**Background**

We sell children's audio toys through our own web shop. Parents ask for a small robot figure that plays songs and stories and dances to them. It travels by parcel without a shop's handling, and a cracked face, a rattle or a toy that arrives dead comes back to us. We plan 50,000 a year.

**Goals**

- Play songs and stories from a microSD card, with controls for play and pause, previous, next, change of folder and dance.
- Answer a pat on the head and a clap, and show by its eyes that it is awake.
- Dance on a table or smooth indoor floor: travel both ways at 70 mm/s or more and turn full circle on the spot within 5 seconds.
- Play for 4 hours on a charge and recharge within 4 hours from an ordinary 5 V USB-C lead.
- Work straight from the box.

**Constraints**

- At most 180 mm wide, 125 mm deep and 250 mm high, and 650 g.
- Stand on a 10 degree slope, facing any way, without falling over.
- Every control works with one finger, without the toy tipping or sliding away.
- Survive falls from 1 m onto a hard floor.
- Survive a child who pushes or holds it while it dances, or twists its arms round.
- Nothing comes off at a pull of 70 N. The toy meets EN 71-1, including its sound limits, for children over three, and its power source can be reached only with a tool.
- Hair and fingers stay out of moving parts.
- Body colours must not rub or flake off.
- No fasteners visible from the front.

**Design reasoning**

**What the dance asks of the feet**

The brief wants travel and a turn on the spot. Stepping legs would have to carry the body over one foot at every step, on swinging hips that a fall could break. One motor driving both feet gives travel but no turn. I take one driven wheel in each foot, 110 mm apart, each with its own motor, and fix the legs to the body. At 100 mm/s each way the toy turns at 2 × 100 / 110 = 1.8 rad/s, a full circle in 3.5 s.

Two wheels in line need support front and rear. Each foot gets two free acetal rollers, 36 mm ahead of and behind the axle, set 0.4 mm above the tyre's contact. The toy leans on one pair and the tyres keep their grip. The price is a smooth floor: a step of more than 0.8 mm under one pair lifts the tyres.

**A hundred to one under a 24 mm tyre**

A 130-size motor runs at about 8,000 rpm. On a 24 mm tyre, 100 mm/s is 80 rpm, so I need about 100:1. Three equal stages would put a 47-tooth wheel of module 0.5 on the axle, 24 mm over its teeth and so as large as the tyre. Four stages (28:8, 30:10, 30:10, 32:10) give 100.8:1 with an axle gear of only 16.6 mm. Its case dips through a window in the sole to 1.9 mm above the floor.

Now the torque. The toy weighs 5.4 N, so a tyre carries at most 2.7 N. At a friction of 0.6 it slips at 2.7 × 0.6 × 12 = 19 mN·m. The motor's 1 mN·m gives about 65 at the axle after losses, which is ample for the dance, but a child who forces a wheel round could load the teeth far beyond that. So the axle gear runs loose and drives through six sprung face teeth with 45 degree flanks, meant to slip at about 35 mN·m. The spring gives 5.7 N, rising to 7.2 N as the teeth ride out. At 3.1 mm radius that makes 27 to 34 mN·m at a friction of 0.2, but only 22 to 27 at 0.1, which is likelier on greased teeth: above tyre slip but under my aim, so the slip torque is to be tested and the spring stiffened to suit. At 35 mN·m the axle gear's teeth see 35 / 8 = 4.4 N, or about 18 MPa at the root. Even doubled for the sharp corner there, that is 36 MPa against the 60 or so at which acetal yields.

The three gears between motor and axle run on 2 mm steel pins pressed into a nylon frame, and a nylon cover shuts out hair and keeps grease in. The axle is headed steel, 3 mm thick, with knurled ends for the clutch hub and wheel. Between its bearing and the wheel's hub 0.6 mm of it lies bare, and hair that comes through the 0.7 mm beside the tyre could wind round it there. So a fixed collar on the frame reaches 2.6 mm into the hollow of the wheel and covers the gap. The whole foot turns end for end to serve the other side, so dome, sole, hip flange, frame and cover need one design each.

**Keeping the weight low**

Four hours at a mean of 1.6 W is 6.4 Wh. Three AA-size rechargeable cells would hold about 7.2 Wh at some 80 g. One protected 18650 cell holds 3.7 V × 2 Ah = 7.4 Wh at 46 g, and its 69.5 mm lie across a torso 95.6 mm wide. It sits 56 mm above the floor with the main board below and behind it. The head carries only the face, its lights, the ears and a copper touch foil.

I estimate 150 g of head at 157 mm, 200 g of torso at 60, 170 g of feet at 18 and 30 g of arms at 70, which puts the centre of mass 74 mm up. On 10 degrees it shifts 74 × tan 10° = 13 mm. Even if all the head's mass lay at the front of the face, the centre would come forward by another 15 mm. That makes 28 mm, and the rollers stand 36 mm out; toward the sides the edge from roller to tyre lies 42 mm out.

**A face that takes the fall**

A 1 m fall brings 5.4 J, often onto the face. A lens glued in from outside would hang on its glue line. Instead, bezel, lens and mask go in from behind, each flange trapped by the next piece. The lens is smoked polycarbonate, 1.6 mm thick. Four screws hold the mask, but their tabs only locate it: T-shaped struts from the head's back stand 0.1 mm behind its rim and take the blow. Clear polycarbonate rings and dots carry the light of the eyes, and black channels in the mask keep it from spreading.

**Arms that may be twisted**

Driven arms would need two more motors, each with a clutch against a child's hand, and the wheels already give the dance. The arms are posed by hand. Each turns without a stop on a hollow 12 mm peg, whose 16.4 mm flange is trapped in the torso. An O-ring squeezed about 0.25 mm a side gives the friction, and that friction is all that can twist the peg.

Two pins align the halves of each arm, and solvent cement welds them along their seam. A screw would need a well in the back of the arm, which would face forward when the arm is raised. The price is that an arm can't be opened again.

**Shells, colours and controls**

At 50,000 a year the plastics are injection moulded. The shells are ABS, with 2 mm walls in torso and feet, 2.2 mm in the head and about 1 degree of draft. Paint would wear, so every blue area is its own moulding: bezel, ear caps, chest panel, centre key, power slider and hands. Ears, hands, neck and arms are caught in the seams, so they need no screws of their own at the joint.

Four chest functions share one rocking ring, with the play key in its middle. The switches click at 0.7 N. On the highest, 72.5 mm up, that is 51 N·mm against the 194 N·mm or so that the weight gives about the rear rollers.

The 40 mm speaker faces 37 holes of 2 mm in the back, and the amplifier is held to 0.5 W. The USB-C and card sockets sit in the rear wall behind one soft plug. Its tether measures 3.6 × 3 mm, so 70 N makes 6.5 MPa, which the elastomer's grade must bear.

**Leads and closing up**

The motor leads pass through hollow hips, the eye and touch leads through the neck. The four leads of the torso front lie in loops above the cell, so the front can stand 60 mm off while they are plugged in.

Gearboxes, feet, arms and head are built first. The torso back lies open side up and takes the port plug, speaker, slider and main board, then head, arms and feet. The leads are plugged in and the front closes everything. Four screws from behind shut the torso and four the head; four from below shut each foot. Opening the torso reaches the cell, board and speaker.

**Against the brief**

- Size: met, 159.5 × 110 × 220 mm of 180 × 125 × 250. Mass: met by estimate, 550 g of 650.
- Speed and turn: 100 mm/s and 3.5 s at 3.7 V, about 89 mm/s and 3.9 s at 3.3 V by proportion, where 70 mm/s and 5 s are asked; to be tested under load.
- Playing time: 7.4 / 1.6 = 4.6 h on paper; the mean power is to be tested.
- Charging: 2 Ah at 0.8 A takes 2.5 h, about 3 h with the taper, within the 4 h; met on paper.
- Card, controls, pat, clap and lit eyes: provided for, but the boards are drawn bare, so eye LEDs and chips are not in the model yet; touch and clap sensitivity to be tested.
- Ready from the box: nothing is left to assemble; the charge that remains after storage is to be tested.
- Slope: it does not tip, by the estimate above; only friction in the drive keeps it from rolling, which is to be tested.
- One-finger controls: the keys click at 0.7 N, and the top one tips the toy only at about 194 / 72.5 = 2.7 N; a harder push does tip it, so how hard children press is to be measured, and beyond 2.7 N the keys must sit lower or the rear rollers further back. Only friction in the drive stops the wheels from rolling, so sliding is to be tested, also with the power slider on the back.
- Falls, 70 N pulls, sound limits and the rest of EN 71-1: to be tested.
- Parcel and rattle: foam holds cell and speaker, but the keys have 0.3 to 0.4 mm of end play; to be shaken and dropped in the box, which has yet to be designed.
- Pushing and twisting: covered by clutch and O-ring; slip torque and wear to be tested.
- Power source behind screws, colours moulded through: met.
- No fasteners visible from the front: met with the arms down or raised, since the arm halves are welded and have no screws; the weld has to pass the 70 N pull and the fall, which is to be tested.
- Hair and fingers: the gears are enclosed and fixed collars cover the bare axles, but the wheels run in open windows under the soles; missed, since hair fits through the 0.7 mm beside each tyre and the motors run on when the toy is lifted, so a turning tyre can still draw hair in. Fingers are too thick for the widest gap, 3.9 mm at the ends of the wheel's window. Before release the motors must stop when the toy is lifted. What senses the lift has to be worked out, a motion sensor on the main board or a feeler in the sole, and how it tells a lift from the dance; the model does not have this stop. Collars and stop are both to be tested with hair.

The weak spots are my own trades. The rollers are unsprung, so carpet edges stop the dance. The wheels have no encoders, so moves are timed and drift as the cell runs down. On a table that can take the toy over the edge: how far it strays in a song has to be worked out, and the dance shortened to suit.

design.py (build123d, millimetres) builds the pieces and their assembly, and ends with product, the parts list, where each made piece names the folder of its shop programs. Its other words: bodies: what moves as one, the first standing still; joins: how the copies of a body hold; joints: a tree, each at 0 in the pose drawn; holds_by: the pair that keeps a setting, or hand, or load; couples: gears, screws, belts and cables; followers: pushed along until they touch; rolls: how it runs on the floor; cables: drawn only; order: each copy with the way it comes from, and how far; show: about six seconds of the product at work; set: formed after fitting; along: threaded on before the wire is fixed; yearly: how many are made in a year; spec: the ratings, loads, sizes and flows of such a product; turn: leaves its place by turning; drives: what moves each axis. Part 1 of 3:

FILE: design.py
"""Children's story and dancing robot: a moulded toy on two geared wheels. Left and right are the robot's own (left at +x)."""
import math
from collections import namedtuple
from functools import cache

from build123d import *

# Mouldings
WALL, THIN_WALL, RIB = 2, 1.6, 1.2
DRAFT, RIB_DRAFT, PLAY, LEAD_IN = 1, 0.6, 0.1, 0.3
FRONT, BACK = -1, 1
SIDES = LEFT, RIGHT = 1, -1
X, Y, Z = Vector(1, 0, 0), Vector(0, 1, 0), Vector(0, 0, 1)
Screw = namedtuple("Screw", "d length head head_high pilot boss floor")
SHELL_SCREW = Screw(2.6, 8, 4.9, 2.2, 2.1, 5.5, 1.8)
SMALL_SCREW = Screw(2.2, 6.5, 4.2, 1.8, 1.7, 4.6, 1.6)
BOARD = 1.6

# Head
HEAD_Z, HEAD_HALF, HEAD_UP, HEAD_DOWN = 157.5, 67.5, 62.3, 52
HEAD_DEEP, HEAD_WALL, LIP_HIGH = 55, 2.2, 1.5
HEAD_SCREWS = [Vector(s * x, -12, z) for s in SIDES for x, z in ((34, 200), (36, 122))]
EAR_X, EAR_Z, EAR_R, EAR_HIGH = 62.5, 158.5, 21.3, 9.5
EAR_BORE, EAR_NECK, EAR_FLANGE = 17, 18.4, 19.5  # radii
NECK_Z = 109
SPIGOT, SPIGOT_FLANGE = (19, 15), 2  # half axes of the oval that keys the head
FOIL, FOIL_Y, FOIL_DEPTH = (40, 24, 0.4), -18, HEAD_WALL + 0.03  # a crowned plate on adhesive tape

# Face
FACE_Z, FACE_HALF, FACE_HIGH, FACE_Y = 158.5, 52.7, 35.1, -38
BEZEL_WIDE, BEZEL_PROUD, FACE_HOLE, FACE_HOLE_Z = 2.6, 0.5, 3, 133  # the mask closes the hole
BEZEL_BACK, LENS_BACK, MASK_FACE, MASK_BACK_Y = 3.5, 4.8, 1.9, -19.4  # three depths under the skin and the y of the mask's back
MASK_SCREWS = [Vector(s * x, MASK_BACK_Y - SMALL_SCREW.floor, z) for s in SIDES for x, z in ((18, 117.8), (25.5, 197.5))]
STRUT = 12  # width of the struts that back the mask
EYE_X, EYE_Z, EYE_OUT, EYE_IN = 22, 160.5, 14.9, 10.7
DOT_X, DOT_Z, DOT_D = -7, 5.6, 5.5
EYE_FLOOR_Y, EYE_BOARD_Y, EYE_BOARD = -40.3, -37, (78, 34)
EYE_SCREWS = [Vector(0, EYE_BOARD_Y, EYE_Z + s * 12.5) for s in SIDES]
EYE_MID, DOT_ANGLE, LEDS = (EYE_OUT + EYE_IN) / 2, 141, 12  # the LEDs of a ring lie 6.7 apart and 7.5 or more under its face
RING_LEDS = [DOT_ANGLE + (k + 0.5) * 360 / LEDS for k in range(LEDS)]
RING_STUDS = {LEFT: (81, 201, 291), RIGHT: (81, 261, 351)}  # unevenly spaced, so that a ring fits one seat in one way
STUD_D, STUD_HEAD, BRIDGE = 1.5, (3, 1.8, 0.9), 3.4
DOT_KEYS, DOT_KEY_Y = {LEFT: (2, 1, 0), RIGHT: (1, 2, 140)}, -39.2  # width, number and spread of the keys of each dot

# Torso: rows of height, half width and half depth
TORSO_ROWS = [(18.3, 14, 14), (19.3, 25, 24), (22.5, 36, 32.5), (29, 43.5, 38), (39, 46.8, 41), (51, 47.8, 42), (62, 47.8, 41.8), (72, 46.6, 40.3),
              (80, 44.5, 38), (88, 41.2, 35), (94, 37.4, 31.5), (98, 33.9, 28.5), (102, 29.2, 24.6), (105, 25.8, 21.7), (108, 25, 21), (112, 25, 21)]
TORSO_HALF, CROTCH_Z = 47.8, 18.6
TORSO_SCREWS = [Vector(s * x, y, z) for s in SIDES for x, y, z in ((22, -9, 94), (12, -15, 30))]
COLLAR_LINE = [(0, 87.4), (5, 88.7), (10, 93.6), (12.6, 97.6), (15, 99.5), (21, 100.4), (29.3, 101.4), (42, 103), (56, 105)]
BELT_LINE = [(0, 36), (6, 36.6), (12, 38.2), (24, 43), (37.5, 48), (47, 50.4), (56, 52)]
BELT_BEAD, BELT_PROUD = 1.5, 0.6  # radius and height of the rolled edge under the chest panel
RECESS = THIN_WALL + PLAY  # the chest panel lies flush in the torso front
PANEL_SCREWS = [Vector(s * 27, -26, 72) for s in SIDES]
MIC_Z, MIC_HOLE, LAMP_Z, LAMP_HOLE = 95.3, 3.5, 28.2, 2
MIC_D, MIC_HIGH, BOOT_D, BOOT_Y, LAMP_D, LAMP_Y = 6, 2.7, 8, -24.2, 3, -30

# Keys
KEY_Z, RING_R, KEY_R, KEY_GAP, KEY_PROUD = 61.5, 14.5, 6.8, 0.25, 0.5
KEY_SEAT_Y, KEY_BOARD_Y, KEY_BOARD, KEY_PITCH = -36.2, -29.5, 36, 11
TACT, TACT_BODY, TACT_HIGH, KEY_TRAVEL = 6, 3.5, 4.3, 0.25  # 6 x 6 tact switch
KEY_SPOTS = [(0, KEY_PITCH), (-KEY_PITCH, 0), (KEY_PITCH, 0), (0, -KEY_PITCH), (0, 0)]  # dance, previous, next, folder, play
KEY_SCREWS = [Vector(s * 14.5, KEY_BOARD_Y, KEY_Z + t * 14.5) for s in SIDES for t in SIDES]

# Cell, speaker, main board and ports
CELL_D, CELL_LONG, CELL_Y, CELL_Z, CRADLE_X = 18.6, 69.5, -12, 56, 21  # protected 18650
BAY_D, BAY_LONG = 19.2, 71  # takes packs of up to 19 x 70
PAD, PAD_FITTED = (40, 8, 3), 2  # foam on cell and speaker, squeezed by a third
STRAP_Y = CELL_Y + CELL_D / 2 + PAD_FITTED
STRAP_SCREWS = [Vector(s * 39, -5.5, CELL_Z) for s in SIDES]
SPEAKER_D, SPEAKER_HIGH, MAGNET_D, SPEAKER_Y, SPEAKER_Z = 40, 16, 22, 25.5, 75
CLAMP_Y = SPEAKER_Y - SPEAKER_HIGH - PAD_FITTED
CLAMP_SCREWS = [Vector(s * 26.5, 20, SPEAKER_Z) for s in SIDES]
GRILLE_HOLE, GRILLE_PITCH, GRILLE_RINGS = 2, 5, 3
MAIN_HALF, MAIN_FRONT, MAIN_BACK, MAIN_Z = 29, -9, 35.8, 42
MAIN_TOP, MAIN_MID = MAIN_Z + BOARD, MAIN_Z + BOARD / 2
TONGUE, TONGUE_Y = (-18.9, 8.6), 37.8  # the part of the main board that carries the ports to the wall
RAIL_Y, RAIL_LIP_Y, RAIL, BOARD_SLOT = 1, 16, (3.9, 4.8), BOARD + 0.2
BOARD_SCREWS = [Vector(s * 21, 20, 35.8) for s in SIDES]
PORT_X, PORT_Y, PORT_Z, PORT = -4.5, TONGUE_Y + RIB, 44.6, (28, 8.4)  # the recess of card and charging port
SCOOP, TAB = (14, 4.4), (10, 2.4, 1.6, 1.4)  # the plug's tab: width, overhang, room for a nail under it and thickness
PLUG_BEAD, PLUG_GRIP = (0.9, 0.25), 0.1  # width, height and squeeze: the plug opens with about 5 N
TETHER, TETHER_Z, TETHER_SLIDE, ANCHOR = (3.6, 3), 51.4, 4, (9, 3)
SLIDER_X, SLIDER_Y, SLIDER_Z, SLIDER_RECESS, KNOB, SLIDER_TRAVEL = 16, 37.2, MAIN_TOP + 2.6, (10, 7), (4, 3), 2
SLIDER_SLOT = SLIDER_TRAVEL + 0.8  # the switch reaches both its ends before the knob meets the slot's
USB_X, USB, USB_MOUTH_Y = 2.5, (8.9, 7.3, 3.2), PORT_Y - PLAY  # USB-C receptacle
USB_Z, USB_HOLE = MAIN_TOP + USB[2] / 2, (9.5, 3.8)
CARD_X, CARD, CARD_SOCKET, CARD_MOUTH_Y = -10.8, (11, 15, 0.8), (13.8, 16, 1.7), TONGUE_Y - 0.75  # microSD
CARD_ASIDE, CARD_OUT = 0.4, 1.6  # where the socket holds its card
SWITCH, SWITCH_Y, LEVER = (9, 3.6, 3.5), 30.6, 1.5
Plug = namedtuple("Plug", "pitch ways extra deep high")  # JST PH 2.0 and PicoBlade 1.25
PH2, PH3, PICO2, PICO3 = Plug(2, 2, 3.9, 4.5, 6), Plug(2, 3, 3.9, 4.5, 6), Plug(1.25, 2, 3, 3.2, 4.2), Plug(1.25, 3, 3, 3.2, 4.2)
SOCKETS = {"left motor": (PH2, 22.5, 8), "right motor": (PH2, -22.5, 8), "speaker": (PH2, 22, 15.5), "cell": (PH3, -21.5, 14.3), "keys": (PICO2, 15, 5.5),
           "lamp": (PICO2, -7.5, 5.5), "microphone": (PICO2, 0, 5.5), "touch": (PICO2, -15, 5.5), "eyes": (PICO3, 7.5, 5.5)}
KEY_SOCKET, EYE_SOCKET = (8.3, 8.3), (0, 0)  # on the backs of their boards

# Arms: rows of distance from the hand's tip and radius
SHOULDER_X, SHOULDER_Z, SHOULDER_TILT, ARM_POSE = 42.6, 79.3, 20, 20
ARM_ROWS = [(0, 0), (1, 2.9), (4.7, 5.5), (15.3, 8.6), (28, 10.3), (40.5, 8.8), (48, 5.3), (51, 0)]
ARM_TIP, ARM_DROOP, WRIST = (20.9, -31.6), 64.4, 15.3  # from the shoulder, out along its axis and up
ARM_WALL, HAND_PIN, PEG_PIN = 1.8, 27.5, (5.4, 4.6)  # the pins align the halves: one lies on the arm's axis, one by the peg
HAND_BORE, HAND_NECK, HAND_FLANGE = 4.7, 5.9, 6.8  # radii
PEG_D, PEG_BORE, PEG_PAD, PEG_FLANGE, FLANGE_THICK = 12, 4.8, 14.6, 16.4, 2.3
O_RING = (9.5, 1.5)  # the arm turns all round, so this ring's friction is all that can twist the peg
SHOULDER_WALL = WALL + RECESS

# Feet
FOOT_X, FOOT_HALF, FOOT_Z, FOOT_HIGH, SEAM_Z, SOLE_Z, REVEAL = 42.5, 37, 7, 41.5, 7.6, 2, (0.5, 1)
FOOT_BAND = (0.25, 1.8)  # how far the band round the dome's rim stands out, and its height
FOOT_LONG, FOOT_FULL = 50, 2.1
HIP_CORNER, HIP_SLOPE = (48, 48), 40
HIP_X, HIP, HIP_FLANGE, HIP_Z = 35, (4.5, 14), 2.2, 32.6
HIP_PLAY, CRUSH_R = 0.25, 0.5  # between torso wall and flange; two crush ribs take it up
HIP_SCREWS = [Vector(HIP_X, s * 9, HIP_Z) for s in SIDES]
SOLE_SCREWS = [Vector(13, 0, 8.5), Vector(71.5, 0, 14), Vector(52, 40, 14), Vector(52, -40, 14)]
WHEEL_X, WHEEL_D, WHEEL_WIDE, RIM_D, TREADS = 55, 24, 8, 19.2, 24
IDLER_X, IDLER_Y, IDLER_D, IDLER_WIDE, IDLER_LIFT = 25.5, 36, 10, 4, 0.4
IDLER_Z = IDLER_D / 2 + IDLER_LIFT

# Gearbox, from the axle to the motor: wheel and pinion teeth and the slope of each stage's line of centres
MODULE, SHIFT, BACKLASH, PRESSURE_ANGLE = 0.5, 0.4, 0.1, 20
CLOSER = 0.07  # the shafts stand this much closer, since the load pushes the gears apart by their play
STAGES = [(32, 10, 10.5), (30, 10, 36), (30, 10, 9), (28, 8, -113)]
GEAR_X, GEAR_STEP, GEAR_WIDE, PINION_LONG, HUB_D = 26.2, 3, 2.5, 3.3, 3.8
PIN_D, PIN_PRESS, IDLER_PIN, SHORT_PIN, LONG_PIN = 2, 0.06, 10, 12, 14
AXLE_D, SEAT_D, AXLE_FROM, AXLE_TO, RUN = 3, 2.4, 20, 58.5, 0.15
FRAME_X, MOTOR_X, SHELF_Z = 39.4, 41, 9.2
MOTOR_D, MOTOR_FLATS, MOTOR_LONG, MOTOR_NOSE, MOTOR_TAIL, MOTOR_SHAFT = 20.1, 15.1, 25, 6.15, 9.9, 9.4  # size 130
LEAD_CLIP = (1.5, 26.4)  # y and z of the eye that keeps the motor's lead off the tyre
WHEEL_GUARD = (8.6, 2.6)  # bore of the fixed collar round the wheel's hub, and its reach into the wheel
CLUTCH_X, CLUTCH_D, CLUTCH_LONG, DOGS, DOG_HIGH, COLLAR_D = 26, 8, 3, 6, 0.6, 4.6
DOG_FROM, DOG_TO, DOG_ROOM = 2.4, 3.85, 0.25  # radii; the pockets are longer at both ends, so that the dogs ride out freely
SPRING_WIRE, SPRING_D, SPRING_COILS, SPRING_FREE, SPRING_FITTED = 0.5, 4.5, 4, 7.8, 5.5
SPRING_X = CLUTCH_X + GEAR_WIDE
COLLAR_X = SPRING_X + SPRING_FITTED
CASE_SCREWS = [Vector(FRAME_X, y, z) for y, z in ((-11, 19.5), (39.3, 15))]
SHELF_SCREWS = [Vector(47.2, s * 8.2, SHELF_Z) for s in SIDES]
MOTOR_RPM, CLUTCH_TORQUE = 8000, 0.035  # the motor's 1 mN m would give 65 at the axle

SHAFTS, PHASES = [(0, WHEEL_D / 2)], [0]  # y and z of axle, three pins and motor, and the turn at which their teeth mesh
for teeth, pinion, slope in STAGES:
    span = MODULE * (teeth + pinion) / 2 - CLOSER
    SHAFTS.append((SHAFTS[-1][0] + span * math.cos(math.radians(slope)), SHAFTS[-1][1] + span * math.sin(math.radians(slope))))
    PHASES.append(slope + 180 - (180 - teeth * (slope - PHASES[-1])) / pinion)
RATIO = math.prod(teeth / pinion for teeth, pinion, _ in STAGES)
PINS = [(SHAFTS[1], 23.8, LONG_PIN), (SHAFTS[2], 26.3, LONG_PIN), (SHAFTS[3], 28.3, SHORT_PIN)]


# ---------------------------------------------------------------- moulded features

def lean(length, draft=DRAFT):
    return length * math.tan(math.radians(draft))


def turned(at, way, profile):
    """The solid of a profile of radius and height about the line from at along way."""
    face = Face(Wire.make_polygon([(r, 0, h) for r, h in profile]))
    return Plane(at, z_dir=way) * Solid.revolve(face, 360, Axis.Z)


def post(tip, way, d, length=50, draft=RIB_DRAFT):
    """A round post or bore of diameter d at its tip, which widens along way."""
    return turned(tip, way, [(0, 0), (d / 2, 0), (d / 2 + lean(length, draft), length), (0, length)])


def lead_in(mouth, way, d, size=LEAD_IN):
    """The countersink of a bore of diameter d that runs from mouth along way."""
    return turned(mouth, way, [(0, -0.1), (d / 2 + size + 0.1, -0.1), (d / 2 - 0.1, size + 0.1), (0, size + 0.1)])


def pilot(tip, way, screw, depth):
    """The pilot hole of a tapping screw, with its lead-in."""
    r = screw.pilot / 2
    return turned(tip, way, [(0, -0.2), (r + 0.5, -0.2), (r, 0.3), (r - lean(depth, 0.5), depth), (0, depth)])


def boss(tip, way, screw, length=40):
    return post(tip, way, screw.boss, length) - pilot(tip, way, screw, length + 1)


def well(seat, way, screw, length=60, cup=1):
    """The tube that sinks a screw's head down to the boss at seat; its cup centres on that boss."""
    return post(seat - way * cup, way, screw.head + 0.6 + 2 * RIB, length)


def well_bore(seat, way, screw, length=62, cup=1):
    r, hole, rim = screw.head / 2 + 0.3, screw.d / 2 + 0.15, screw.boss / 2 + PLAY
    mouth = [(0, -cup - 0.1), (rim + 0.3, -cup - 0.1), (rim, -cup + 0.3), (rim, 0), (hole, 0)] if cup else [(0, -0.1), (hole, -0.1)]
    return turned(seat, way, [*mouth, (hole, screw.floor), (r, screw.floor), (r + lean(length, RIB_DRAFT), length), (0, length)])


def rib(tip, way, across, wide, high, length=45, draft=RIB_DRAFT):
    """A rib or slot, wide along across and high at its tip, which thickens along way."""
    plane, grown = Plane(tip, across, way), 2 * lean(length, draft)
    return Solid.make_loft([Wire.make_rect(wide, high, plane), Wire.make_rect(wide + grown, high + grown, plane.offset(length))], ruled=True)


def oval_post(tip, way, half_x, half_y, length, draft=DRAFT):
    plane, grown = Plane(tip, X, way), lean(length, draft)
    ends = [Edge.make_ellipse(half_x + g, half_y + g, plane.offset(h)) for g, h in ((0, 0), (grown, length))]
    return Solid.make_loft([Wire([e]) for e in ends], ruled=True) if draft else Solid.extrude(Face(Wire([ends[0]])), way * length)


def past(point, normal, draft=DRAFT):
    """All that lies past a flat face of a half that is drawn toward the front."""
    plane = Plane(point, z_dir=Vector(normal) - Y * lean(1, draft))
    return Solid.make_box(400, 400, 200, plane.shift_origin(plane.from_local_coords((-200, -200, 0))))


def block(x0, x1, y0, y1, z0, z1):
    return Solid.make_box(x1 - x0, y1 - y0, z1 - z0, Plane((x0, y0, z0)))


def facing(shape, side):
    return shape if side == FRONT else shape.mirror(Plane.XZ)


def across_y(y, x=0, z=0):
    """A sketch plane that faces the front, with x to the right and its y upward."""
    return Plane((x, y, z), X, -Y)


def closed(points):
    return Wire([Edge.make_spline(points, periodic=True, parameters=list(range(len(points) + 1)))])


def oval(x, z, half_x, half_y, full):
    """A level section; full is 2 for an ellipse and more for a squarer one."""
    ways = [(math.sin(k * math.pi / 12), math.cos(k * math.pi / 12)) for k in range(24)]
    reach = [(abs(c) ** full + abs(s) ** full) ** (-1 / full) for c, s in ways]
    return closed([(x + half_x * r * c, half_y * r * s, z) for r, (c, s) in zip(reach, ways)])


# ---------------------------------------------------------------- skins, each sunk by a depth

@cache
def head(depth):
    sections = []
    for k in range(-8, 9):
        x, size = (HEAD_HALF - depth) * math.sin(math.radians(9.5 * k)), math.cos(math.radians(9.5 * k))
        sections.append(closed([(x, (HEAD_DEEP - depth) * size * math.cos(j * math.pi / 12),
                                 HEAD_Z + ((HEAD_UP if j < 12 else HEAD_DOWN) - depth) * size * math.sin(j * math.pi / 12)) for j in range(24)]))
    flats = [past((s * (EAR_X - depth), 0, EAR_Z), X * s) for s in SIDES]
    return Solid.make_loft(sections).cut(*flats, past((0, 0, NECK_Z + PLAY + depth), -Z, RIB_DRAFT))


def shoulder(side):
    """The shoulder's flat: its z points out along the arm's axis, its x down."""
    out = Vector(side * math.cos(math.radians(SHOULDER_TILT)), 0, math.sin(math.radians(SHOULDER_TILT)))
    return Plane((side * SHOULDER_X, 0, SHOULDER_Z), Y.cross(out) * side, out)


def hip(side):
    """The flat where torso and foot meet: its z points into the foot."""
    out = Vector(side * math.sin(math.radians(HIP_SLOPE)), 0, -math.cos(math.radians(HIP_SLOPE)))
    return Plane((side * HIP_CORNER[0], 0, HIP_CORNER[1]), Y, out)


@cache
def torso(depth, hips=SIDES):
    side_line, sections = Edge.make_spline([(wide, deep, z) for z, wide, deep in TORSO_ROWS]), []
    for k in range(40):
        p, t = side_line.position_at(k / 39), side_line.tangent_at(k / 39)
        run = Vector((t.X + t.Y) / 2, 0, t.Z).normalized()
        sections.append(oval(0, p.Z + depth * run.X, p.X - depth * run.Z, p.Y - depth * run.Z, 2.3 + 0.3 * math.cos(math.pi * (p.Z - CROTCH_Z) / (NECK_Z - CROTCH_Z))))
    flats = [past(flat.offset(-depth).origin, flat.z_dir) for flat in (*map(shoulder, SIDES), *map(hip, hips))]
    return Solid.make_loft(sections).cut(*flats, past((0, 0, NECK_Z - depth), Z, RIB_DRAFT), past((0, 0, CROTCH_Z + depth), -Z))


@cache
def bib(grow):
    """The chest panel's outline between collar and belt, drawn along y."""
    def edge(line, y, up):
        curve = Edge.make_spline([(-x, y, z) for x, z in line[:0:-1]] + [(x, y, z) for x, z in line])
        points = [curve.position_at(k / 60) + curve.tangent_at(k / 60).cross(Y) * up * (grow - lean(y + 25)) for k in range(61)]
        return Edge.make_spline(points, parameters=list(range(61)))
    ends = []
    for y in (5, -50):
        top, bottom = edge(COLLAR_LINE, y, 1), edge(BELT_LINE, y, -1)
        ends.append(Wire([top, Edge.make_line(top @ 1, bottom @ 1), bottom, Edge.make_line(bottom @ 0, top @ 0)]))
    return Solid.make_loft(ends, ruled=True)


def belt_bead():
    """The rolled edge of the white belt, along the foot of the chest panel."""
    line = (torso(BELT_BEAD - BELT_PROUD, ()) & bib(0.7).faces().sort_by(Axis.Z)[0]).face().outer_wire().edges().sort_by(SortBy.LENGTH)[-1]
    path = Edge.make_spline([line @ (k / 30) for k in range(31)])
    return Solid.sweep(Face(Wire.make_circle(BELT_BEAD, Plane(path @ 0, z_dir=path % 0))), path)


@cache
def recessed_torso(depth):
    return (torso(depth) if depth else torso(0) + belt_bead()) - (bib(depth + 0.15) - torso(depth + RECESS, ()))


@cache
def dome(depth):
    rises = [math.radians(a) for a in range(-3, 85, 6)]
    sections = [oval(FOOT_X, FOOT_Z + (FOOT_HIGH - depth) * math.sin(t), (FOOT_HALF - depth) * math.cos(t), (FOOT_LONG - depth) * math.cos(t), FOOT_FULL) for t in rises]
    seat = past(hip(LEFT).offset(depth).origin, -hip(LEFT).z_dir, 0).split(Plane.XY.offset(CROTCH_Z - PLAY - depth))
    return Solid.make_loft(sections) - seat


@cache
def sole(depth):
    """The sole's rim, rounded under."""
    r = 3.6
    rows = [(SOLE_Z + r - (r - depth) * math.cos(t), r - (r - depth) * math.sin(t)) for t in (math.radians(a) for a in range(8, 90, 15))]
    *round_part, rim = [oval(FOOT_X, z, FOOT_HALF - inset, FOOT_LONG - inset, FOOT_FULL) for z, inset in [*rows, (SEAM_Z + depth, depth - lean(depth + 1, 2 * DRAFT))]]
    return Solid.make_loft(round_part) + Solid.make_loft([round_part[-1], rim], ruled=True)


def arm_profile(depth):
    line = Edge.make_spline([(r, u) for u, r in ARM_ROWS], tangents=[(1, 0), (-1, 0)], scale=False)
    if depth:
        line = Edge.make_spline([line.position_at(k / 24) + Z.cross(line.tangent_at(k / 24)) * depth for k in range(25)], tangents=[(1, 0), (-1, 0)], scale=False)
    return Face(Wire([line, Edge.make_line(line @ 1, line @ 0)]))


ARM_AXIS = Plane((ARM_TIP[0], 0, ARM_TIP[1]), Y, (-math.cos(math.radians(ARM_DROOP)), 0, math.sin(math.radians(ARM_DROOP))))


@cache
def arm(depth):
    """The left arm as it hangs, with the shoulder's axis along x."""
    whole = ARM_AXIS * Solid.revolve(Plane.XZ * arm_profile(depth), 360, Axis.Z)
    return whole.cut(past((PLAY + depth, 0, 0), -X), past(ARM_AXIS.offset(WRIST + depth).origin, -ARM_AXIS.z_dir))


# ---------------------------------------------------------------- head

def face_oval(grow):
    """The black face's outline, drawn along y."""
    return oval_post(Vector(0, FACE_Y - 22, FACE_Z), Y, FACE_HALF + grow - lean(22), FACE_HIGH + grow - lean(22), 50)


@cache
def face_cap(depth, grow):
    return Compound((head(depth) & face_oval(grow)).solids())


def head_openings():
    """Ears and the cable way through the neck, all on the seam."""
    ears = [post(Vector(s * (EAR_X - 4), 0, EAR_Z), X * s, 2 * (EAR_NECK + PLAY), 6, 0) for s in SIDES]
    return [*ears, oval_post(Z * (NECK_Z - 6), Z, SPIGOT[0] - WALL, SPIGOT[1] - WALL, 10, 0)]


def seam_band(y0, y1, longer):
    return block(-57 - longer, 57 + longer, y0, y1, NECK_Z + 5 - longer, 2 * HEAD_Z)


@cache
def head_shell():
    """What both halves share: the wall, the ear openings and the flanged neck spigot."""
    under = NECK_Z - WALL - PLAY
    with BuildPart() as shell:
        with BuildSketch(Plane.XY.offset(under - 3)):
            Ellipse(SPIGOT[0] + SPIGOT_FLANGE, SPIGOT[1] + SPIGOT_FLANGE)
        extrude(amount=4)
        add([past(Z * under, Z, RIB_DRAFT), past(Z * (under - WALL), -Z)], mode=Mode.SUBTRACT)
        with BuildSketch(Plane.XY.offset(under - 1)):
            Ellipse(SPIGOT[0] - PLAY, SPIGOT[1] - PLAY)
        extrude(amount=4.5)
        add(head(0))
        add([head(HEAD_WALL), *head_openings()], mode=Mode.SUBTRACT)
        split(bisect_by=Plane.XZ)
    return shell.part


def make_head_front():
    with BuildPart() as front:
        add([boss(p, -Y, SHELL_SCREW) for p in HEAD_SCREWS] + [boss(p, -Y, SMALL_SCREW, 25) for p in MASK_SCREWS])
        add(head(HEAD_WALL / 2), mode=Mode.INTERSECT)
        add(head_shell())
        add(face_oval(BEZEL_WIDE + PLAY), mode=Mode.SUBTRACT)
        add((head(HEAD_WALL / 2 + 0.05) - head(HEAD_WALL - PLAY)) & seam_band(-0.5, LIP_HIGH, 0))
    return front.part


def mask_strut(screw):
    """A T-shaped strut on the well of a head screw. It stands behind the mask's rim and takes a blow on the face."""
    plane = across_y(MASK_BACK_Y + PLAY, 0, FACE_Z)
    axis = Vector(screw.X, plane.origin.Y, screw.Z)
    tip = Edge.make_ellipse(FACE_HALF + 1.2, FACE_HIGH + 1.2, plane).closest_points(axis)[0]
    out, web = (axis - tip).normalized(), (axis - tip).length - SHELL_SCREW.boss / 2 - 0.7
    return [rib(tip, Y, out, RIB, STRUT, 60, 0.5), rib(tip + out * web / 2, Y, out, web, RIB, 60, 0.5)]


def make_head_back():
    with BuildPart() as back:
        add([well(p, Y, SHELL_SCREW) for p in HEAD_SCREWS] + [part for p in HEAD_SCREWS for part in mask_strut(p)])
        add(facing(head(HEAD_WALL / 2), BACK), mode=Mode.INTERSECT)
        rebate = head(HEAD_WALL / 2 - 0.05) & seam_band(-LIP_HIGH - 0.2, 1, 0.3)
        add(facing(head_shell() - rebate, BACK))
        add([well_bore(p, Y, SHELL_SCREW) for p in HEAD_SCREWS], mode=Mode.SUBTRACT)
    return back.part


def make_bezel():
    with BuildPart() as bezel:
        add([face_cap(-BEZEL_PROUD, BEZEL_WIDE), face_cap(HEAD_WALL + PLAY, BEZEL_WIDE + 2)])
        add(head(BEZEL_BACK), mode=Mode.SUBTRACT)
        add(oval_post(Vector(0, FACE_Y - 24, FACE_Z), Y, FACE_HALF - lean(24), FACE_HIGH - lean(24), 56), mode=Mode.SUBTRACT)
    return bezel.part


def make_face_lens():
    with BuildPart() as lens:
        add([face_cap(0, -PLAY), face_cap(BEZEL_BACK + PLAY, 1.8)])
        add(head(LENS_BACK), mode=Mode.SUBTRACT)
        add([face_cap(THIN_WALL, -THIN_WALL), post(Vector(0, FACE_Y + 5, FACE_HOLE_Z), -Y, FACE_HOLE, 20, 0)], mode=Mode.SUBTRACT)
    return lens.part


def eye(side, y):
    return Vector(side * EYE_X, y, EYE_Z)


def dot(side, y):
    return eye(side, y) + Vector(DOT_X, 0, DOT_Z)


def polar(radius, angle):
    return Vector(radius, 0).rotate(Axis.Z, angle)


def studs(side, y):
    return [across_y(y, side * EYE_X, EYE_Z).from_local_coords(polar(EYE_MID, angle)) for angle in RING_STUDS[side]]


def dot_keys(side, grow):
    """The keys that clock a dot and hold it back. They point toward the middle of the eye."""
    wide, count, spread = DOT_KEYS[side]
    with BuildSketch() as keys:
        with PolarLocations(DOT_D / 2 + 0.35, count, DOT_ANGLE + 180 - spread / 4, spread or 360):
            Rectangle(1.7 + 4 * grow, wide + 2 * grow)
    return keys.sketch


def eye_channel(side, grow, y=EYE_FLOOR_Y):
    """The ring-shaped room of an eye in the mask, open to the front."""
    wider = lean(20, 1.5 * DRAFT)
    return turned(eye(side, y), -Y, [(EYE_IN - grow, 0), (EYE_OUT + grow, 0), (EYE_OUT + grow + wider, 20), (EYE_IN - grow - wider, 20)])


def make_eye_mask():
    """The black mask behind the lens. Its channels are the light baffle, and its shoulder holds lens and bezel in the shell."""
    floor = EYE_FLOOR_Y + THIN_WALL
    with BuildPart() as mask:
        add([eye_channel(s, PLAY + RIB, floor) for s in SIDES] + [post(dot(s, floor), -Y, DOT_D + 2 * (PLAY + RIB), 20) for s in SIDES])
        add([boss(p, -Y, SMALL_SCREW, 20) for p in EYE_SCREWS])
        add(head(MASK_FACE + THIN_WALL / 2), mode=Mode.INTERSECT)
        add(face_cap(MASK_FACE, -1.8) + face_cap(LENS_BACK + PLAY, 1.6) - face_cap(MASK_FACE + THIN_WALL, -3.3) - face_cap(LENS_BACK + THIN_WALL, 0.1))
        with BuildSketch(across_y(MASK_BACK_Y + 1)):
            for p in MASK_SCREWS:
                add(belt([((p.X, p.Z), 2.8), ((0.9 * p.X, p.Z + (FACE_Z - p.Z) / 4), 7.5)], 0))
            with Locations((0, FACE_Z)):
                Ellipse(FACE_HALF + 1.2, FACE_HIGH + 1.2, mode=Mode.SUBTRACT)
            with Locations([(p.X, p.Z) for p in MASK_SCREWS]):
                Circle(SMALL_SCREW.d / 2 + 0.15, mode=Mode.SUBTRACT)
        extrude(amount=SMALL_SCREW.floor + 1)
        split(bisect_by=across_y(MASK_BACK_Y))
        add([eye_channel(s, PLAY) for s in SIDES] + [post(dot(s, EYE_FLOOR_Y), -Y, DOT_D + 2 * PLAY, 20) for s in SIDES], mode=Mode.SUBTRACT)
        for s in SIDES:
            with BuildSketch(across_y(floor + 1, s * EYE_X, EYE_Z)):  # the floor is open to the LEDs, but for the bridges that carry the pupil
                Circle(EYE_OUT - 0.4)
                Circle(EYE_IN + 0.4, mode=Mode.SUBTRACT)
                with Locations([Rot(0, 0, angle) * Pos(EYE_MID, 0) for angle in (*RING_STUDS[s], DOT_ANGLE)]):
                    Rectangle(6, BRIDGE, mode=Mode.SUBTRACT)
                with Locations((DOT_X, DOT_Z)):
                    Circle(DOT_D / 2 + RIB, mode=Mode.SUBTRACT)
                    Circle(DOT_D / 2 + PLAY / 2)
                with Locations([polar(EYE_MID, angle) for angle in RING_STUDS[s]]):
                    Circle(STUD_D / 2 + PLAY)
            extrude(amount=THIN_WALL + 2, mode=Mode.SUBTRACT)
            extrude(Plane(dot(s, DOT_KEY_Y - PLAY), X, -Y) * dot_keys(s, PLAY), 2, dir=Y, mode=Mode.SUBTRACT)
    return mask.part


def eye_ring(side, staked=True):
    """A clear light guide with polished sides and a frosted face. Its three studs are heat-staked behind the mask's floor."""
    r, (wide, narrow, high) = STUD_D / 2, STUD_HEAD
    tail = high * (wide ** 2 + wide * narrow + narrow ** 2) / 3 / STUD_D ** 2
    end = [(r, THIN_WALL), (wide / 2, THIN_WALL), (narrow / 2, THIN_WALL + high), (0, THIN_WALL + high)] if staked else [(r, THIN_WALL + tail), (0, THIN_WALL + tail)]
    with BuildPart() as ring:
        with BuildSketch(Plane(eye(side, EYE_FLOOR_Y), Z, X)):
            taper = lean(20, RIB_DRAFT)
            Polygon((EYE_IN, 0), (EYE_OUT, 0), (EYE_OUT - taper, 20), (EYE_IN + taper, 20), align=None)
        revolve(axis=Axis(eye(side, 0), Y))
        add(head(THIN_WALL + PLAY), mode=Mode.INTERSECT)
        add(post(dot(side, EYE_FLOOR_Y + 1), -Y, DOT_D + 2 * PLAY, 22), mode=Mode.SUBTRACT)
        add([turned(p, Y, [(0, 0), (r, 0), *end]) for p in studs(side, EYE_FLOOR_Y)])
    return ring.part


DOT_Y = EYE_BOARD_Y - PLAY


def eye_dot(side):
    """It goes into the mask from behind, and the eye board shuts it in."""
    foot = Plane(dot(side, DOT_Y), X, -Y)
    with BuildPart() as light_pipe:
        with BuildSketch(foot):
            Circle(DOT_D / 2)
        extrude(amount=20, taper=RIB_DRAFT)
        add(head(THIN_WALL + PLAY), mode=Mode.INTERSECT)
        extrude(foot * dot_keys(side, 0), DOT_Y - DOT_KEY_Y, dir=-Y)
        add(post(dot(side, DOT_Y + 1), -Y, DOT_D - 2 * RIB, 20, -RIB_DRAFT) & head(2 * THIN_WALL), mode=Mode.SUBTRACT)
    return light_pipe.part


def make_left_eye_ring():
    return eye_ring(LEFT)


def make_right_eye_ring():
    return eye_ring(RIGHT)


def make_left_eye_dot():
    return eye_dot(LEFT)


def make_right_eye_dot():
    return eye_dot(RIGHT)


EAR_GROOVE = HEAD_WALL + 0.45


def make_ear_cap():
    with BuildPart() as ear:
        with BuildSketch(Plane.XZ):
            with BuildLine():
                Spline((0, EAR_HIGH), (10, 8.4), (17.5, 5.6), (20.6, 3), (EAR_R, 0), tangents=[(1, 0), (0.03, -1)])
                Polyline((EAR_R, 0), (EAR_NECK, 0), (EAR_NECK, -EAR_GROOVE), (EAR_FLANGE, -EAR_GROOVE), (EAR_FLANGE - 0.1, -EAR_GROOVE - RIB),
                         (EAR_BORE + 0.2, -EAR_GROOVE - RIB), (EAR_BORE, 3.5))
                Spline((EAR_BORE, 3.5), (10, 6.3), (0, EAR_HIGH - WALL), tangents=[(-1, 0.6), (-1, 0)])
                Line((0, EAR_HIGH - WALL), (0, EAR_HIGH))
            make_face()
        revolve(axis=Axis.Z)
    return ear.part


def make_touch_foil():
    with BuildPart() as foil:
        with BuildSketch(Plane((0, FOIL_Y, HEAD_Z + 30))):
            RectangleRounded(FOIL[0], FOIL[1], 5)
        extrude(amount=HEAD_UP)
        add(head(FOIL_DEPTH), mode=Mode.INTERSECT)
        add(head(FOIL_DEPTH + FOIL[2]), mode=Mode.SUBTRACT)
    return foil.part


# ---------------------------------------------------------------- torso

def shoulder_bores(d):
    return [post(shoulder(s).offset(-SHOULDER_WALL - 1).origin, shoulder(s).z_dir, d, SHOULDER_WALL + 2, 0) for s in SIDES]


def torso_openings(grow=0):
    """Shoulders, hips and neck, all on the seam."""
    hips = [oval_post(Vector(s * HIP_X, 0, HIP_Z - 2), Z, HIP[0] + PLAY + grow, HIP[1] + PLAY + grow, 15, 0) for s in SIDES]
    return [*shoulder_bores(PEG_D + 2 * (PLAY + grow)), *hips, oval_post(Z * (NECK_Z - 4), Z, SPIGOT[0] + grow, SPIGOT[1] + grow, 5, 0)]


def cradle(side):
    """A rib that beds the cell, the wall at its end, and the web that ties this wall and the strap's boss to the shell."""
    x, top = side * CRADLE_X, STRAP_SCREWS[0].Y - 1.5
    bed = post(Vector(x - 3, CELL_Y + (BAY_D - CELL_D) / 2, CELL_Z), X, BAY_D, 6, 0)
    return [rib(Vector(x, CELL_Y - 0.5, CELL_Z), -Y, X, RIB, BAY_D + 5) - bed, rib(Vector(side * (BAY_LONG + THIN_WALL) / 2, top, CELL_Z), -Y, X, THIN_WALL, 10, 30),
            rib(Vector(side * (STRAP_SCREWS[0].X + 4.5), top, CELL_Z), -Y, X, 6, RIB, 30)]


def sleeve(at, way, bore, length=15, draft=0.5):
    return post(at, way, bore + 2 * RIB, length, 1.5 * DRAFT) - post(at - way, way, bore + 2 * lean(2, draft), length + 2, -draft)


def panel_well(p, grow):
    """The pocket that takes a boss of the chest panel."""
    return post(p + Y * grow, -Y, SMALL_SCREW.boss + 0.3 + 1.6 * grow, 20)


def make_torso_front():
    with BuildPart() as front:
        add([boss(p, -Y, SHELL_SCREW) for p in TORSO_SCREWS] + [boss(p, -Y, SMALL_SCREW, 25) for p in STRAP_SCREWS])
        add([post(p, -Y, SMALL_SCREW.boss, 15) for p in KEY_SCREWS] + [panel_well(p, SMALL_SCREW.floor) for p in PANEL_SCREWS])
        add([part for s in SIDES for part in cradle(s)])
        add([sleeve(Vector(0, BOOT_Y + 4, MIC_Z), -Y, BOOT_D), sleeve(Vector(0, LAMP_Y, LAMP_Z), -Y, LAMP_D + 0.15)])
        add(recessed_torso(WALL / 2), mode=Mode.INTERSECT)
        pads = [post(shoulder(s).offset(-WALL).origin, shoulder(s).z_dir, PEG_PAD, WALL - 0.15, 0) for s in SIDES]
        add((recessed_torso(0) - recessed_torso(WALL) + pads - torso_openings()).split(Plane.XZ))
        with BuildSketch(across_y(-1, 0, CELL_Z)):  # tongues that enter the torso back
            with Locations([(s * (TORSO_HALF - WALL - 0.9), 0) for s in SIDES]):
                Rectangle(RIB, 6)
        extrude(amount=-1 - LIP_HIGH)
        add([pilot(p, -Y, SMALL_SCREW, 11) for p in KEY_SCREWS] + [panel_well(p, 0) for p in PANEL_SCREWS], mode=Mode.SUBTRACT)
        add([post(p - Y, Y, SMALL_SCREW.d + 0.3, 3, 0) for p in PANEL_SCREWS], mode=Mode.SUBTRACT)
        add([post(Vector(0, BOOT_Y, MIC_Z), -Y, MIC_HOLE, 12, 0), post(Vector(0, LAMP_Y, LAMP_Z), -Y, LAMP_HOLE, 12, 0)], mode=Mode.SUBTRACT)
        add(post(Vector(0, KEY_BOARD_Y, KEY_Z), -Y, 2 * RING_R + 5, 15), mode=Mode.SUBTRACT)
    return front.part


def port_recess(at, size, r, grow):
    """A recess of the back whose floor lies about at."""
    with BuildPart() as recess:
        with BuildSketch(across_y(at[1] - grow + 10, at[0], at[2])):
            RectangleRounded(*(side + 2 * (grow + lean(10)) for side in size), r + grow + lean(10))
        extrude(amount=10, taper=DRAFT)
    return recess.part


def port_recesses(grow):
    """For card and charging port, with a finger scoop below and a notch for the tether above, and for the slider; grown, they are the pad behind them."""
    low, top = PORT_Z - PORT[1] / 2, TETHER_Z + TETHER[1] / 2 + 0.3
    return [port_recess((PORT_X, PORT_Y, PORT_Z), PORT, 2, grow), port_recess((PORT_X, PORT_Y, low), (SCOOP[0], 2 * SCOOP[1]), 3, grow),
            port_recess((USB_X, PORT_Y, (top + PORT_Z) / 2), (TETHER[0] + 1, top - PORT_Z), 0.5, grow), port_recess((SLIDER_X, SLIDER_Y, SLIDER_Z), SLIDER_RECESS, 2, grow)]


def board_slot(end, way, wide, length):
    """The slot for an edge of the main board: it opens along way, and flares at its mouth."""
    grown = 2 * lean(length - 1.2, 0.5) - PLAY
    return [rib(end, way, X, wide, BOARD_SLOT, length + 1, 0.5), rib(end + way * (length - 1.2), way, X, wide + grown, BOARD_SLOT + grown, 2, 25)]


def rail(side):
    """A channel that takes most of one side of the main board, on a rib that bears the push on its plugs. Its upper lip begins half way, with a ramp."""
    channel = rib(Vector(side * (MAIN_HALF + 1.5 - RAIL[0] / 2), RAIL_Y, MAIN_MID), Y, X, *RAIL, draft=0.5)
    slot = board_slot(Vector(side * (MAIN_HALF + PLAY - 3), MAIN_BACK, MAIN_MID), -Y, 6, MAIN_BACK - RAIL_Y)
    front, above = RAIL_Y - 1, MAIN_TOP + 4
    outline = [(front, MAIN_TOP - 0.2), (RAIL_LIP_Y + 1.6, MAIN_TOP + PLAY), (RAIL_LIP_Y, MAIN_TOP + 1), (RAIL_LIP_Y, above), (front, above)]
    open_top = Solid.extrude(Face(Wire.make_polygon([(0, y, z) for y, z in outline])), X * side * TORSO_HALF)
    return [channel - slot - open_top, rib(Vector(side * (MAIN_HALF - 1.5), RAIL_Y + 5, MAIN_Z - 7.2), Y, X, RIB, 12, draft=0.5)]


def make_torso_back():
    ring = Vector(0, SPEAKER_Y - 2.5, SPEAKER_Z)
    with BuildPart() as back:
        add([well(p, Y, SHELL_SCREW) for p in TORSO_SCREWS] + [boss(p, Y, SMALL_SCREW, 25) for p in CLAMP_SCREWS + BOARD_SCREWS])
        add([sleeve(ring, Y, SPEAKER_D + 0.4, 22, DRAFT), *rail(LEFT), *rail(RIGHT), *port_recesses(RIB)])
        for way in (Vector(1, 0, 1).normalized() * s for s in SIDES):  # four ribs seat the speaker
            add([rib(Vector(0, SPEAKER_Y, SPEAKER_Z) + w * (SPEAKER_D / 2 - 0.5), Y, w, 2.6, RIB, 20) for w in (way, way.cross(Y))])
        add(facing(torso(WALL / 2), BACK), mode=Mode.INTERSECT)
        room = torso(WALL).cut(*[past(shoulder(s).offset(-SHOULDER_WALL).origin, shoulder(s).z_dir) for s in SIDES])
        add(facing((torso(0) - room - torso_openings()).split(Plane.XZ), BACK))
        add([well_bore(p, Y, SHELL_SCREW) for p in TORSO_SCREWS] + port_recesses(0), mode=Mode.SUBTRACT)
        add(rib(Vector(TONGUE[0] + 2, TONGUE_Y, MAIN_TOP), -Y, X, 6, 4.4, 2), mode=Mode.SUBTRACT)  # room for the corner of the board's tongue
        with BuildSketch(across_y(SPEAKER_Y, 0, SPEAKER_Z)):
            Circle(GRILLE_HOLE / 2)
            for k in range(1, GRILLE_RINGS + 1):
                with PolarLocations(k * GRILLE_PITCH, 6 * k):
                    Circle(GRILLE_HOLE / 2)
        extrude(amount=-20, mode=Mode.SUBTRACT)
        with BuildSketch(across_y(PORT_Y + 0.5)):
            with Locations((USB_X, USB_Z)):
                SlotOverall(*USB_HOLE)  # USB-C
                Rectangle(TETHER[0] + 2 * PLAY, TETHER_Z - USB_Z + TETHER[1] / 2 + PLAY, align=(Align.CENTER, Align.MIN))  # the keyhole of the tether
            with Locations((CARD_X + CARD_ASIDE, MAIN_TOP + CARD_SOCKET[2] / 2)):
                Rectangle(12, 1.5)  # microSD
                Ellipse(5.5, 2.2)  # room for a fingernail
            with Locations((SLIDER_X, SLIDER_Z)):
                Rectangle(KNOB[0] + SLIDER_SLOT, KNOB[1] + 0.3)
        extrude(amount=PORT_Y - MAIN_BACK + 1, mode=Mode.SUBTRACT)
        with BuildSketch(across_y(TONGUE_Y - PLAY, USB_X, USB_Z)):  # leads the socket in
            SlotOverall(*(side + 2 * (LEAD_IN + PLAY) for side in USB_HOLE))
        with BuildSketch(across_y(TONGUE_Y + LEAD_IN + PLAY, USB_X, USB_Z)):
            SlotOverall(*(side - 2 * PLAY for side in USB_HOLE))
        loft(mode=Mode.SUBTRACT)
    return back.part


def make_chest_panel():
    seat = Vector(0, KEY_SEAT_Y, KEY_Z)
    with BuildPart() as panel:
        add([boss(p, -Y, SMALL_SCREW, 15) for p in PANEL_SCREWS] + [post(seat, -Y, 2 * (RING_R + KEY_GAP + RIB), 10)])
        add(torso(THIN_WALL / 2), mode=Mode.INTERSECT)
        add((torso(0) - torso(THIN_WALL)) & bib(0))
        split(bisect_by=Plane.XZ)
        add([post(seat - Y * 8, Y, 2 * (RING_R + KEY_GAP), 9, 0.5), *shoulder_bores(PEG_PAD + 3 * PLAY)], mode=Mode.SUBTRACT)
        with BuildSketch(across_y(KEY_SEAT_Y, 0, KEY_Z)):  # two keys keep the ring upright
            with PolarLocations(RING_R + KEY_GAP + 0.62, 2):
                Rectangle(1, 2)
        extrude(amount=-2)
    return panel.part


KEY_TIP_Y = KEY_BOARD_Y - TACT_HIGH


def make_key_ring():
    at = Vector(0, KEY_SEAT_Y + 0.3, KEY_Z)
    hole, taper = KEY_R + KEY_GAP, lean(10, 1.5 * DRAFT)
    with BuildPart() as ring:
        with BuildSketch(Plane(at, Z, X)):
            Polygon((hole, 0), (RING_R + PLAY / 2, 0), (RING_R + PLAY / 2 - taper, 10), (hole + taper, 10), align=None)
        revolve(axis=Axis(at, Y))
        add(torso(-KEY_PROUD), mode=Mode.INTERSECT)
        with BuildSketch(across_y(at.Y, 0, KEY_Z)):  # flange, notched for the panel's keys
            Circle(RING_R + 1.8)
            Circle(RING_R - RIB + 0.1, mode=Mode.SUBTRACT)
            with PolarLocations(RING_R + 1.15, 2):
                Rectangle(2, 2.4, mode=Mode.SUBTRACT)
        extrude(amount=-1.1)
        room = turned(at, -Y, [(hole + RIB, 0), (RING_R - RIB + 0.1, 0), (RING_R - RIB + 0.1 - taper, 10), (hole + RIB + taper, 10)]) & torso(THIN_WALL - KEY_PROUD)
        add(room, mode=Mode.SUBTRACT)
        add(Compound([post(Vector(x, KEY_TIP_Y, KEY_Z + z), -Y, 2, 10) for x, z in KEY_SPOTS[:4]]) & torso(0.3))
        with BuildSketch(across_y(at.Y, 0, KEY_Z)):  # a key keeps the centre key upright
            with PolarLocations(hole + RIB / 2, 1, 45):
                Rectangle(1, 1.6)
        extrude(amount=-1.5)
    return ring.part


def make_centre_key():
    """Built along z from the tip of its stem."""
    top, flange = 8.7, KEY_TIP_Y - KEY_SEAT_Y - 0.7
    with BuildPart() as key:
        with BuildSketch(Plane.XZ):
            with BuildLine():
                Polyline((0, top), (0, 0), (1.1, 0), (1.2, top - THIN_WALL), (KEY_R - RIB - 0.1, top - THIN_WALL - 0.3), (KEY_R - RIB, flange - 1),
                         (KEY_R + 1.3, flange - 1), (KEY_R + 1.3, flange), (KEY_R + 0.05, flange), (KEY_R - 0.05, top - 0.7))
                Spline((KEY_R - 0.05, top - 0.7), (KEY_R - 1.2, top - 0.3), (0, top), tangents=[(-1, 0.8), (-1, 0)])
            make_face()
        revolve(axis=Axis.Z)
        with BuildSketch():
            with PolarLocations(KEY_R + 1.15, 1, 45):
                Rectangle(2, 2)
        extrude(amount=flange, mode=Mode.SUBTRACT)
    return key.part


def bridge(screws, y, way, wide, rib_high):
    """A bar on the plane y whose ends are sunk to two bosses; way points to its back. Its ribs stand on the back or, if negative, flank what it holds."""
    plane, span, sunk = Plane((0, y, screws[0].Z), X, way), (screws[0] - screws[1]).length, abs(y - screws[0].Y)
    with BuildPart() as bar:
        with BuildSketch(plane):
            SlotCenterToCenter(span, 9)
            half = [(span / 2, -4.5), (span / 2, 4.5), (span / 2 - 6, wide / 2), (6 - span / 2, wide / 2)]
            Polygon(*half, *[(-x, -z) for x, z in half], align=None)
        extrude(amount=WALL)
        with BuildSketch(plane.offset(WALL if rib_high > 0 else 0)):
            with GridLocations(0, wide - THIN_WALL - 0.4, 1, 2):
                Rectangle(span - 13, THIN_WALL)
        extrude(amount=abs(rib_high), dir=way * math.copysign(1, rib_high), taper=DRAFT)
        add([well(p, way, SMALL_SCREW, sunk + 1.5) for p in screws])
        add([well_bore(p, way, SMALL_SCREW) for p in screws], mode=Mode.SUBTRACT)
    return bar.part


def make_cell_strap():
    return bridge(STRAP_SCREWS, STRAP_Y, Y, 17, -4.2)


def make_speaker_clamp():
    return bridge(CLAMP_SCREWS, CLAMP_Y, -Y, 11, 2.6)


BOARD_CLAMP_Y = MAIN_FRONT - PLAY


def make_board_clamp():
    """It takes the front edge of the main board in a groove, and is screwed to the torso back."""
    seat, lips = BOARD_SCREWS[0], 1.8
    with BuildPart() as clamp:
        with BuildSketch(across_y(BOARD_CLAMP_Y)):
            with Locations([(p.X, p.Z) for p in BOARD_SCREWS]):
                Circle(4.5)
            with Locations((0, seat.Z)):
                RectangleRounded(2 * seat.X + 8, MAIN_TOP + 1.7 - seat.Z, 1, align=(Align.CENTER, Align.MIN))
        extrude(amount=WALL)
        end = Vector(0, BOARD_CLAMP_Y, MAIN_MID)
        add(rib(end + Y * lips, -Y, X, 2 * seat.X + 4, BOARD_SLOT + 2 * RIB, lips + 0.5) - board_slot(end, Y, 2 * MAIN_HALF, lips))
        add([well(p, -Y, SMALL_SCREW, seat.Y - BOARD_CLAMP_Y + 1.5) for p in BOARD_SCREWS])
        add([well_bore(p, -Y, SMALL_SCREW) for p in BOARD_SCREWS], mode=Mode.SUBTRACT)
    return clamp.part


def make_foam_pad():
    with BuildPart() as pad:
        with BuildSketch():
            RectangleRounded(PAD[0], PAD[1], 1.5)
        extrude(amount=PAD[2])
    return pad.part

def make_microphone_boot():
    """Its nose, along z, fills the hole in the collar."""
    with BuildPart() as boot:
        with BuildSketch(Plane.XZ):
            Polygon((2.2, -1), (1.1, -0.3), (1.1, 5), (MIC_HOLE / 2 - 0.05, 5), (MIC_HOLE / 2, 0), (BOOT_D / 2 - 0.3, 0), (BOOT_D / 2 + 0.05, -0.4), (BOOT_D / 2 + 0.05, -4),
                    (MIC_D / 2 - 0.16, -4), (MIC_D / 2 - 0.16, -1), align=None)
        revolve(axis=Axis.Z)
    return boot.part


def make_power_slider():
    """Built about the foot of its knob, which points along z."""
    with BuildPart() as slider:
        with BuildSketch():
            Rectangle(KNOB[0] + 2 * SLIDER_SLOT + 1, 4.8)
        extrude(amount=-RIB)
        with BuildSketch():
            RectangleRounded(*KNOB, 0.5)
        extrude(amount=4.2, taper=RIB_DRAFT)
        chamfer(slider.edges().group_by(Axis.Z)[-1], 0.3)
        with BuildSketch(Plane.XY.offset(-RIB)):  # the fork on the switch's lever
            with GridLocations(LEVER + 2 * PLAY + WALL, 0, 2, 1):
                Rectangle(WALL, 4)
        extrude(amount=-2.1)
        chamfer(slider.edges().group_by(Axis.Z)[0].filter_by(Axis.Y).sort_by(Axis.X)[1:3], 0.6)
    return slider.part


ANCHOR_Y = TONGUE_Y - TETHER_SLIDE


def make_port_plug():
    """A flap with a bead and a tab. Its T-shaped anchor goes in through the USB hole and up the keyhole, and the socket then shuts that way."""
    (wide, high), (bead, proud), low = PORT, PLUG_BEAD, PORT_Z - PORT[1] / 2
    slack = proud - PLUG_GRIP
    with BuildPart() as plug:
        with BuildSketch(Plane((PORT_X, PORT_Y, PORT_Z), -X, Y)):
            RectangleRounded(wide - 2 * slack, high - 2 * slack, 2 - slack)
            with Locations((PORT_X - USB_X, 0)):
                Rectangle(TETHER[0], TETHER_Z - PORT_Z + TETHER[1] / 2, align=(Align.CENTER, Align.MIN))
        extrude(amount=5, taper=RIB_DRAFT)
        add(torso(-KEY_PROUD), mode=Mode.INTERSECT)
        with BuildPart(mode=Mode.PRIVATE) as rim:
            with BuildSketch(across_y(PORT_Y + bead, PORT_X, PORT_Z)):
                RectangleRounded(wide + 2 * PLUG_GRIP, high + 2 * PLUG_GRIP, 2 + PLUG_GRIP)
            extrude(amount=bead)
            chamfer(rim.edges().filter_by(Plane.XZ), LEAD_IN)
        add(rim.part)
        with BuildSketch(Plane((PORT_X, PORT_Y + TAB[2], low), -X, Y)):
            RectangleRounded(TAB[0], 2 * TAB[1], 2)
        extrude(amount=TAB[3])
        with BuildSketch(across_y(PORT_Y, USB_X, TETHER_Z)):
            Rectangle(*TETHER)
        extrude(amount=PORT_Y - ANCHOR_Y)
        with BuildSketch(across_y(ANCHOR_Y, USB_X, TETHER_Z)):
            RectangleRounded(ANCHOR[0], TETHER[1], 1)
        extrude(amount=ANCHOR[1])
    return plug.part


# ---------------------------------------------------------------- arms

ARM_PINS = [ARM_AXIS.offset(HAND_PIN).origin, Vector(PEG_PIN[0], 0, PEG_PIN[1])]


def arm_openings():
    """The hollow of the peg and the wrist, both on the seam."""
    return [post(X * -7, X, PEG_BORE, 9.6, 0), post(ARM_AXIS.offset(WRIST - 1).origin, ARM_AXIS.z_dir, 2 * (HAND_NECK + PLAY), ARM_WALL + 2, 0)]


@cache
def arm_shell():
    """What both halves share: the wall, and the peg with its O-ring groove and flange."""
    r, groove, flange = PEG_D / 2, O_RING[0] / 2 + PLAY, -SHOULDER_WALL - 0.2
    with BuildPart() as shell:
        with BuildSketch(Plane.YZ.offset(flange + 1)):
            Circle(PEG_FLANGE / 2)
        extrude(amount=-FLANGE_THICK - 2)
        add([past(X * flange, X, RIB_DRAFT), past(X * (flange - FLANGE_THICK), -X, RIB_DRAFT)], mode=Mode.SUBTRACT)
        with BuildSketch() as peg:
            Polygon((1, 0), (1, r), (-0.8, r), (-0.9, groove), (-2.8, groove), (-2.9, r), (flange - 1, r), (flange - 1, 0), align=None)
            fillet(peg.vertices().group_by(Axis.Y)[1], 0.4)
        revolve(axis=Axis.X)
        add(arm(0))
        add([arm(ARM_WALL), *arm_openings()], mode=Mode.SUBTRACT)
        split(bisect_by=Plane.XZ)
    return shell.part


def make_left_arm_front():
    with BuildPart() as front:
        add([post(p, -Y, 3.4, 12) for p in ARM_PINS])
        add(arm(ARM_WALL / 2), mode=Mode.INTERSECT)
        add(arm_shell())
        add([turned(p, Y, [(0, 0), (0.8, 0), (0.8, 1.7), (0.5, 2), (0, 2)]) for p in ARM_PINS])
    return front.part


def make_left_arm_back():
    with BuildPart() as back:
        add([post(p, Y, 3.7, 12) for p in ARM_PINS])
        add(facing(arm(ARM_WALL / 2), BACK), mode=Mode.INTERSECT)
        add(facing(arm_shell(), BACK))
        add([post(p, Y, 1.7, 3, 0) for p in ARM_PINS], mode=Mode.SUBTRACT)
    return back.part


def make_right_arm_front():
    with BuildPart() as front:
        add(make_left_arm_front())
        mirror(about=Plane.YZ, mode=Mode.REPLACE)
    return front.part


def make_right_arm_back():
    with BuildPart() as back:
        add(make_left_arm_back())
        mirror(about=Plane.YZ, mode=Mode.REPLACE)
    return back.part


HAND_RIM, HAND_GROOVE = WRIST - 0.05, ARM_WALL + 0.25


def make_hand():
    """Built along z from its tip."""
    end = HAND_RIM + HAND_GROOVE + RIB
    with BuildPart() as hand:
        with BuildSketch(Plane.XZ):
            add(arm_profile(0))
            Rectangle(20, HAND_RIM, align=Align.MIN, mode=Mode.INTERSECT)
            Polygon((0, HAND_RIM), (HAND_NECK, HAND_RIM), (HAND_NECK, end - RIB), (HAND_FLANGE, end - RIB), (HAND_FLANGE - 0.1, end), (0, end), align=None)
            Polygon((0, WALL), (1.7, WALL + 0.4), (3.6, 5.2), (HAND_BORE - 0.2, 8), (HAND_BORE, end), (0, end), align=None, mode=Mode.SUBTRACT)
        revolve(axis=Axis.Z)
    return hand.part


# ---------------------------------------------------------------- feet; the right one is the left one turned end for end

def hip_pocket(grow):
    return oval_post(Vector(HIP_X, 0, HIP_Z - grow), Z, HIP[0] + PLAY + 0.8 * grow, HIP[1] + PLAY + 0.8 * grow, 14)


def cable_way(z, length):
    return rib(Vector(HIP_X, 0, z), Z, X, 5.2, 10.6, length)


def make_foot_dome():
    pin_top = IDLER_Z + PIN_D / 2 + 0.05
    with BuildPart() as foot:
        add([boss(p, Z, SHELL_SCREW, 30) for p in SOLE_SCREWS] + [hip_pocket(SHELL_SCREW.floor)])
        add([rib(Vector(IDLER_X + s * 3.7, t * IDLER_Y, pin_top), Z, X, RIB, 4, 30) for s in SIDES for t in SIDES])  # these hold the idler pins down
        add([rib(Vector(IDLER_X, t * IDLER_Y, IDLER_Z + IDLER_D / 2 + 1), Z, X, 7.4, RIB, 25) for t in SIDES])  # webs that keep them from buckling
        add(dome(WALL / 2), mode=Mode.INTERSECT)
        out, high = FOOT_BAND
        band = Solid.make_loft([oval(FOOT_X, SEAM_Z + up, FOOT_HALF + out - lean(up, 3), FOOT_LONG + out - lean(up, 3), FOOT_FULL) for up in (-0.5, high)], ruled=True)
        add((dome(0) + band - dome(WALL)).split(Plane.XY.offset(SEAM_Z)))
        add([hip_pocket(0), cable_way(HIP_Z - 3, 4)] + [post(p + Z, -Z, SHELL_SCREW.d + 0.3, 4, 0) for p in HIP_SCREWS], mode=Mode.SUBTRACT)
    return foot.part


HIP_SEAT = WALL + lean(HIP[1] + HIP_FLANGE) + HIP_PLAY  # from the hip's flat to the underside of the flange


def make_hip_flange():
    under, top = hip(LEFT).offset(-HIP_SEAT), hip(LEFT).offset(-HIP_SEAT - THIN_WALL)
    with BuildPart() as flange:
        with BuildSketch(Plane((HIP_X, 0, HIP_Z))):
            Ellipse(HIP[0] + HIP_FLANGE, HIP[1] + HIP_FLANGE)
        extrude(amount=20)
        split(bisect_by=under, keep=Keep.BOTTOM)
        chamfer(flange.faces().sort_by(Axis(under.origin, under.z_dir))[-1].edges(), LEAD_IN)
        for s in SIDES:  # the ribs are moulded 0.2 higher and drawn as the torso wall crushes them
            foot = hip(LEFT).offset(-WALL - lean(HIP[1]) - CRUSH_R).intersect(Axis((HIP_X, s * (HIP[1] - 1), 0), Z))
            add(turned(foot, Y * s, [(0, 0), (CRUSH_R, 0), (CRUSH_R, HIP_FLANGE - 0.1), (0.1, HIP_FLANGE + 0.6), (0, HIP_FLANGE + 0.6)]))
        add(oval_post(Vector(HIP_X, 0, HIP_Z), Z, HIP[0] - 0.15, HIP[1] - 0.15, 20, RIB_DRAFT))
        split(bisect_by=top)
        add([cable_way(HIP_Z - 1, 22)] + [pilot(p, Z, SHELL_SCREW, 20) for p in HIP_SCREWS], mode=Mode.SUBTRACT)
    return flange.part


FLOOR_Z = SOLE_Z + WALL
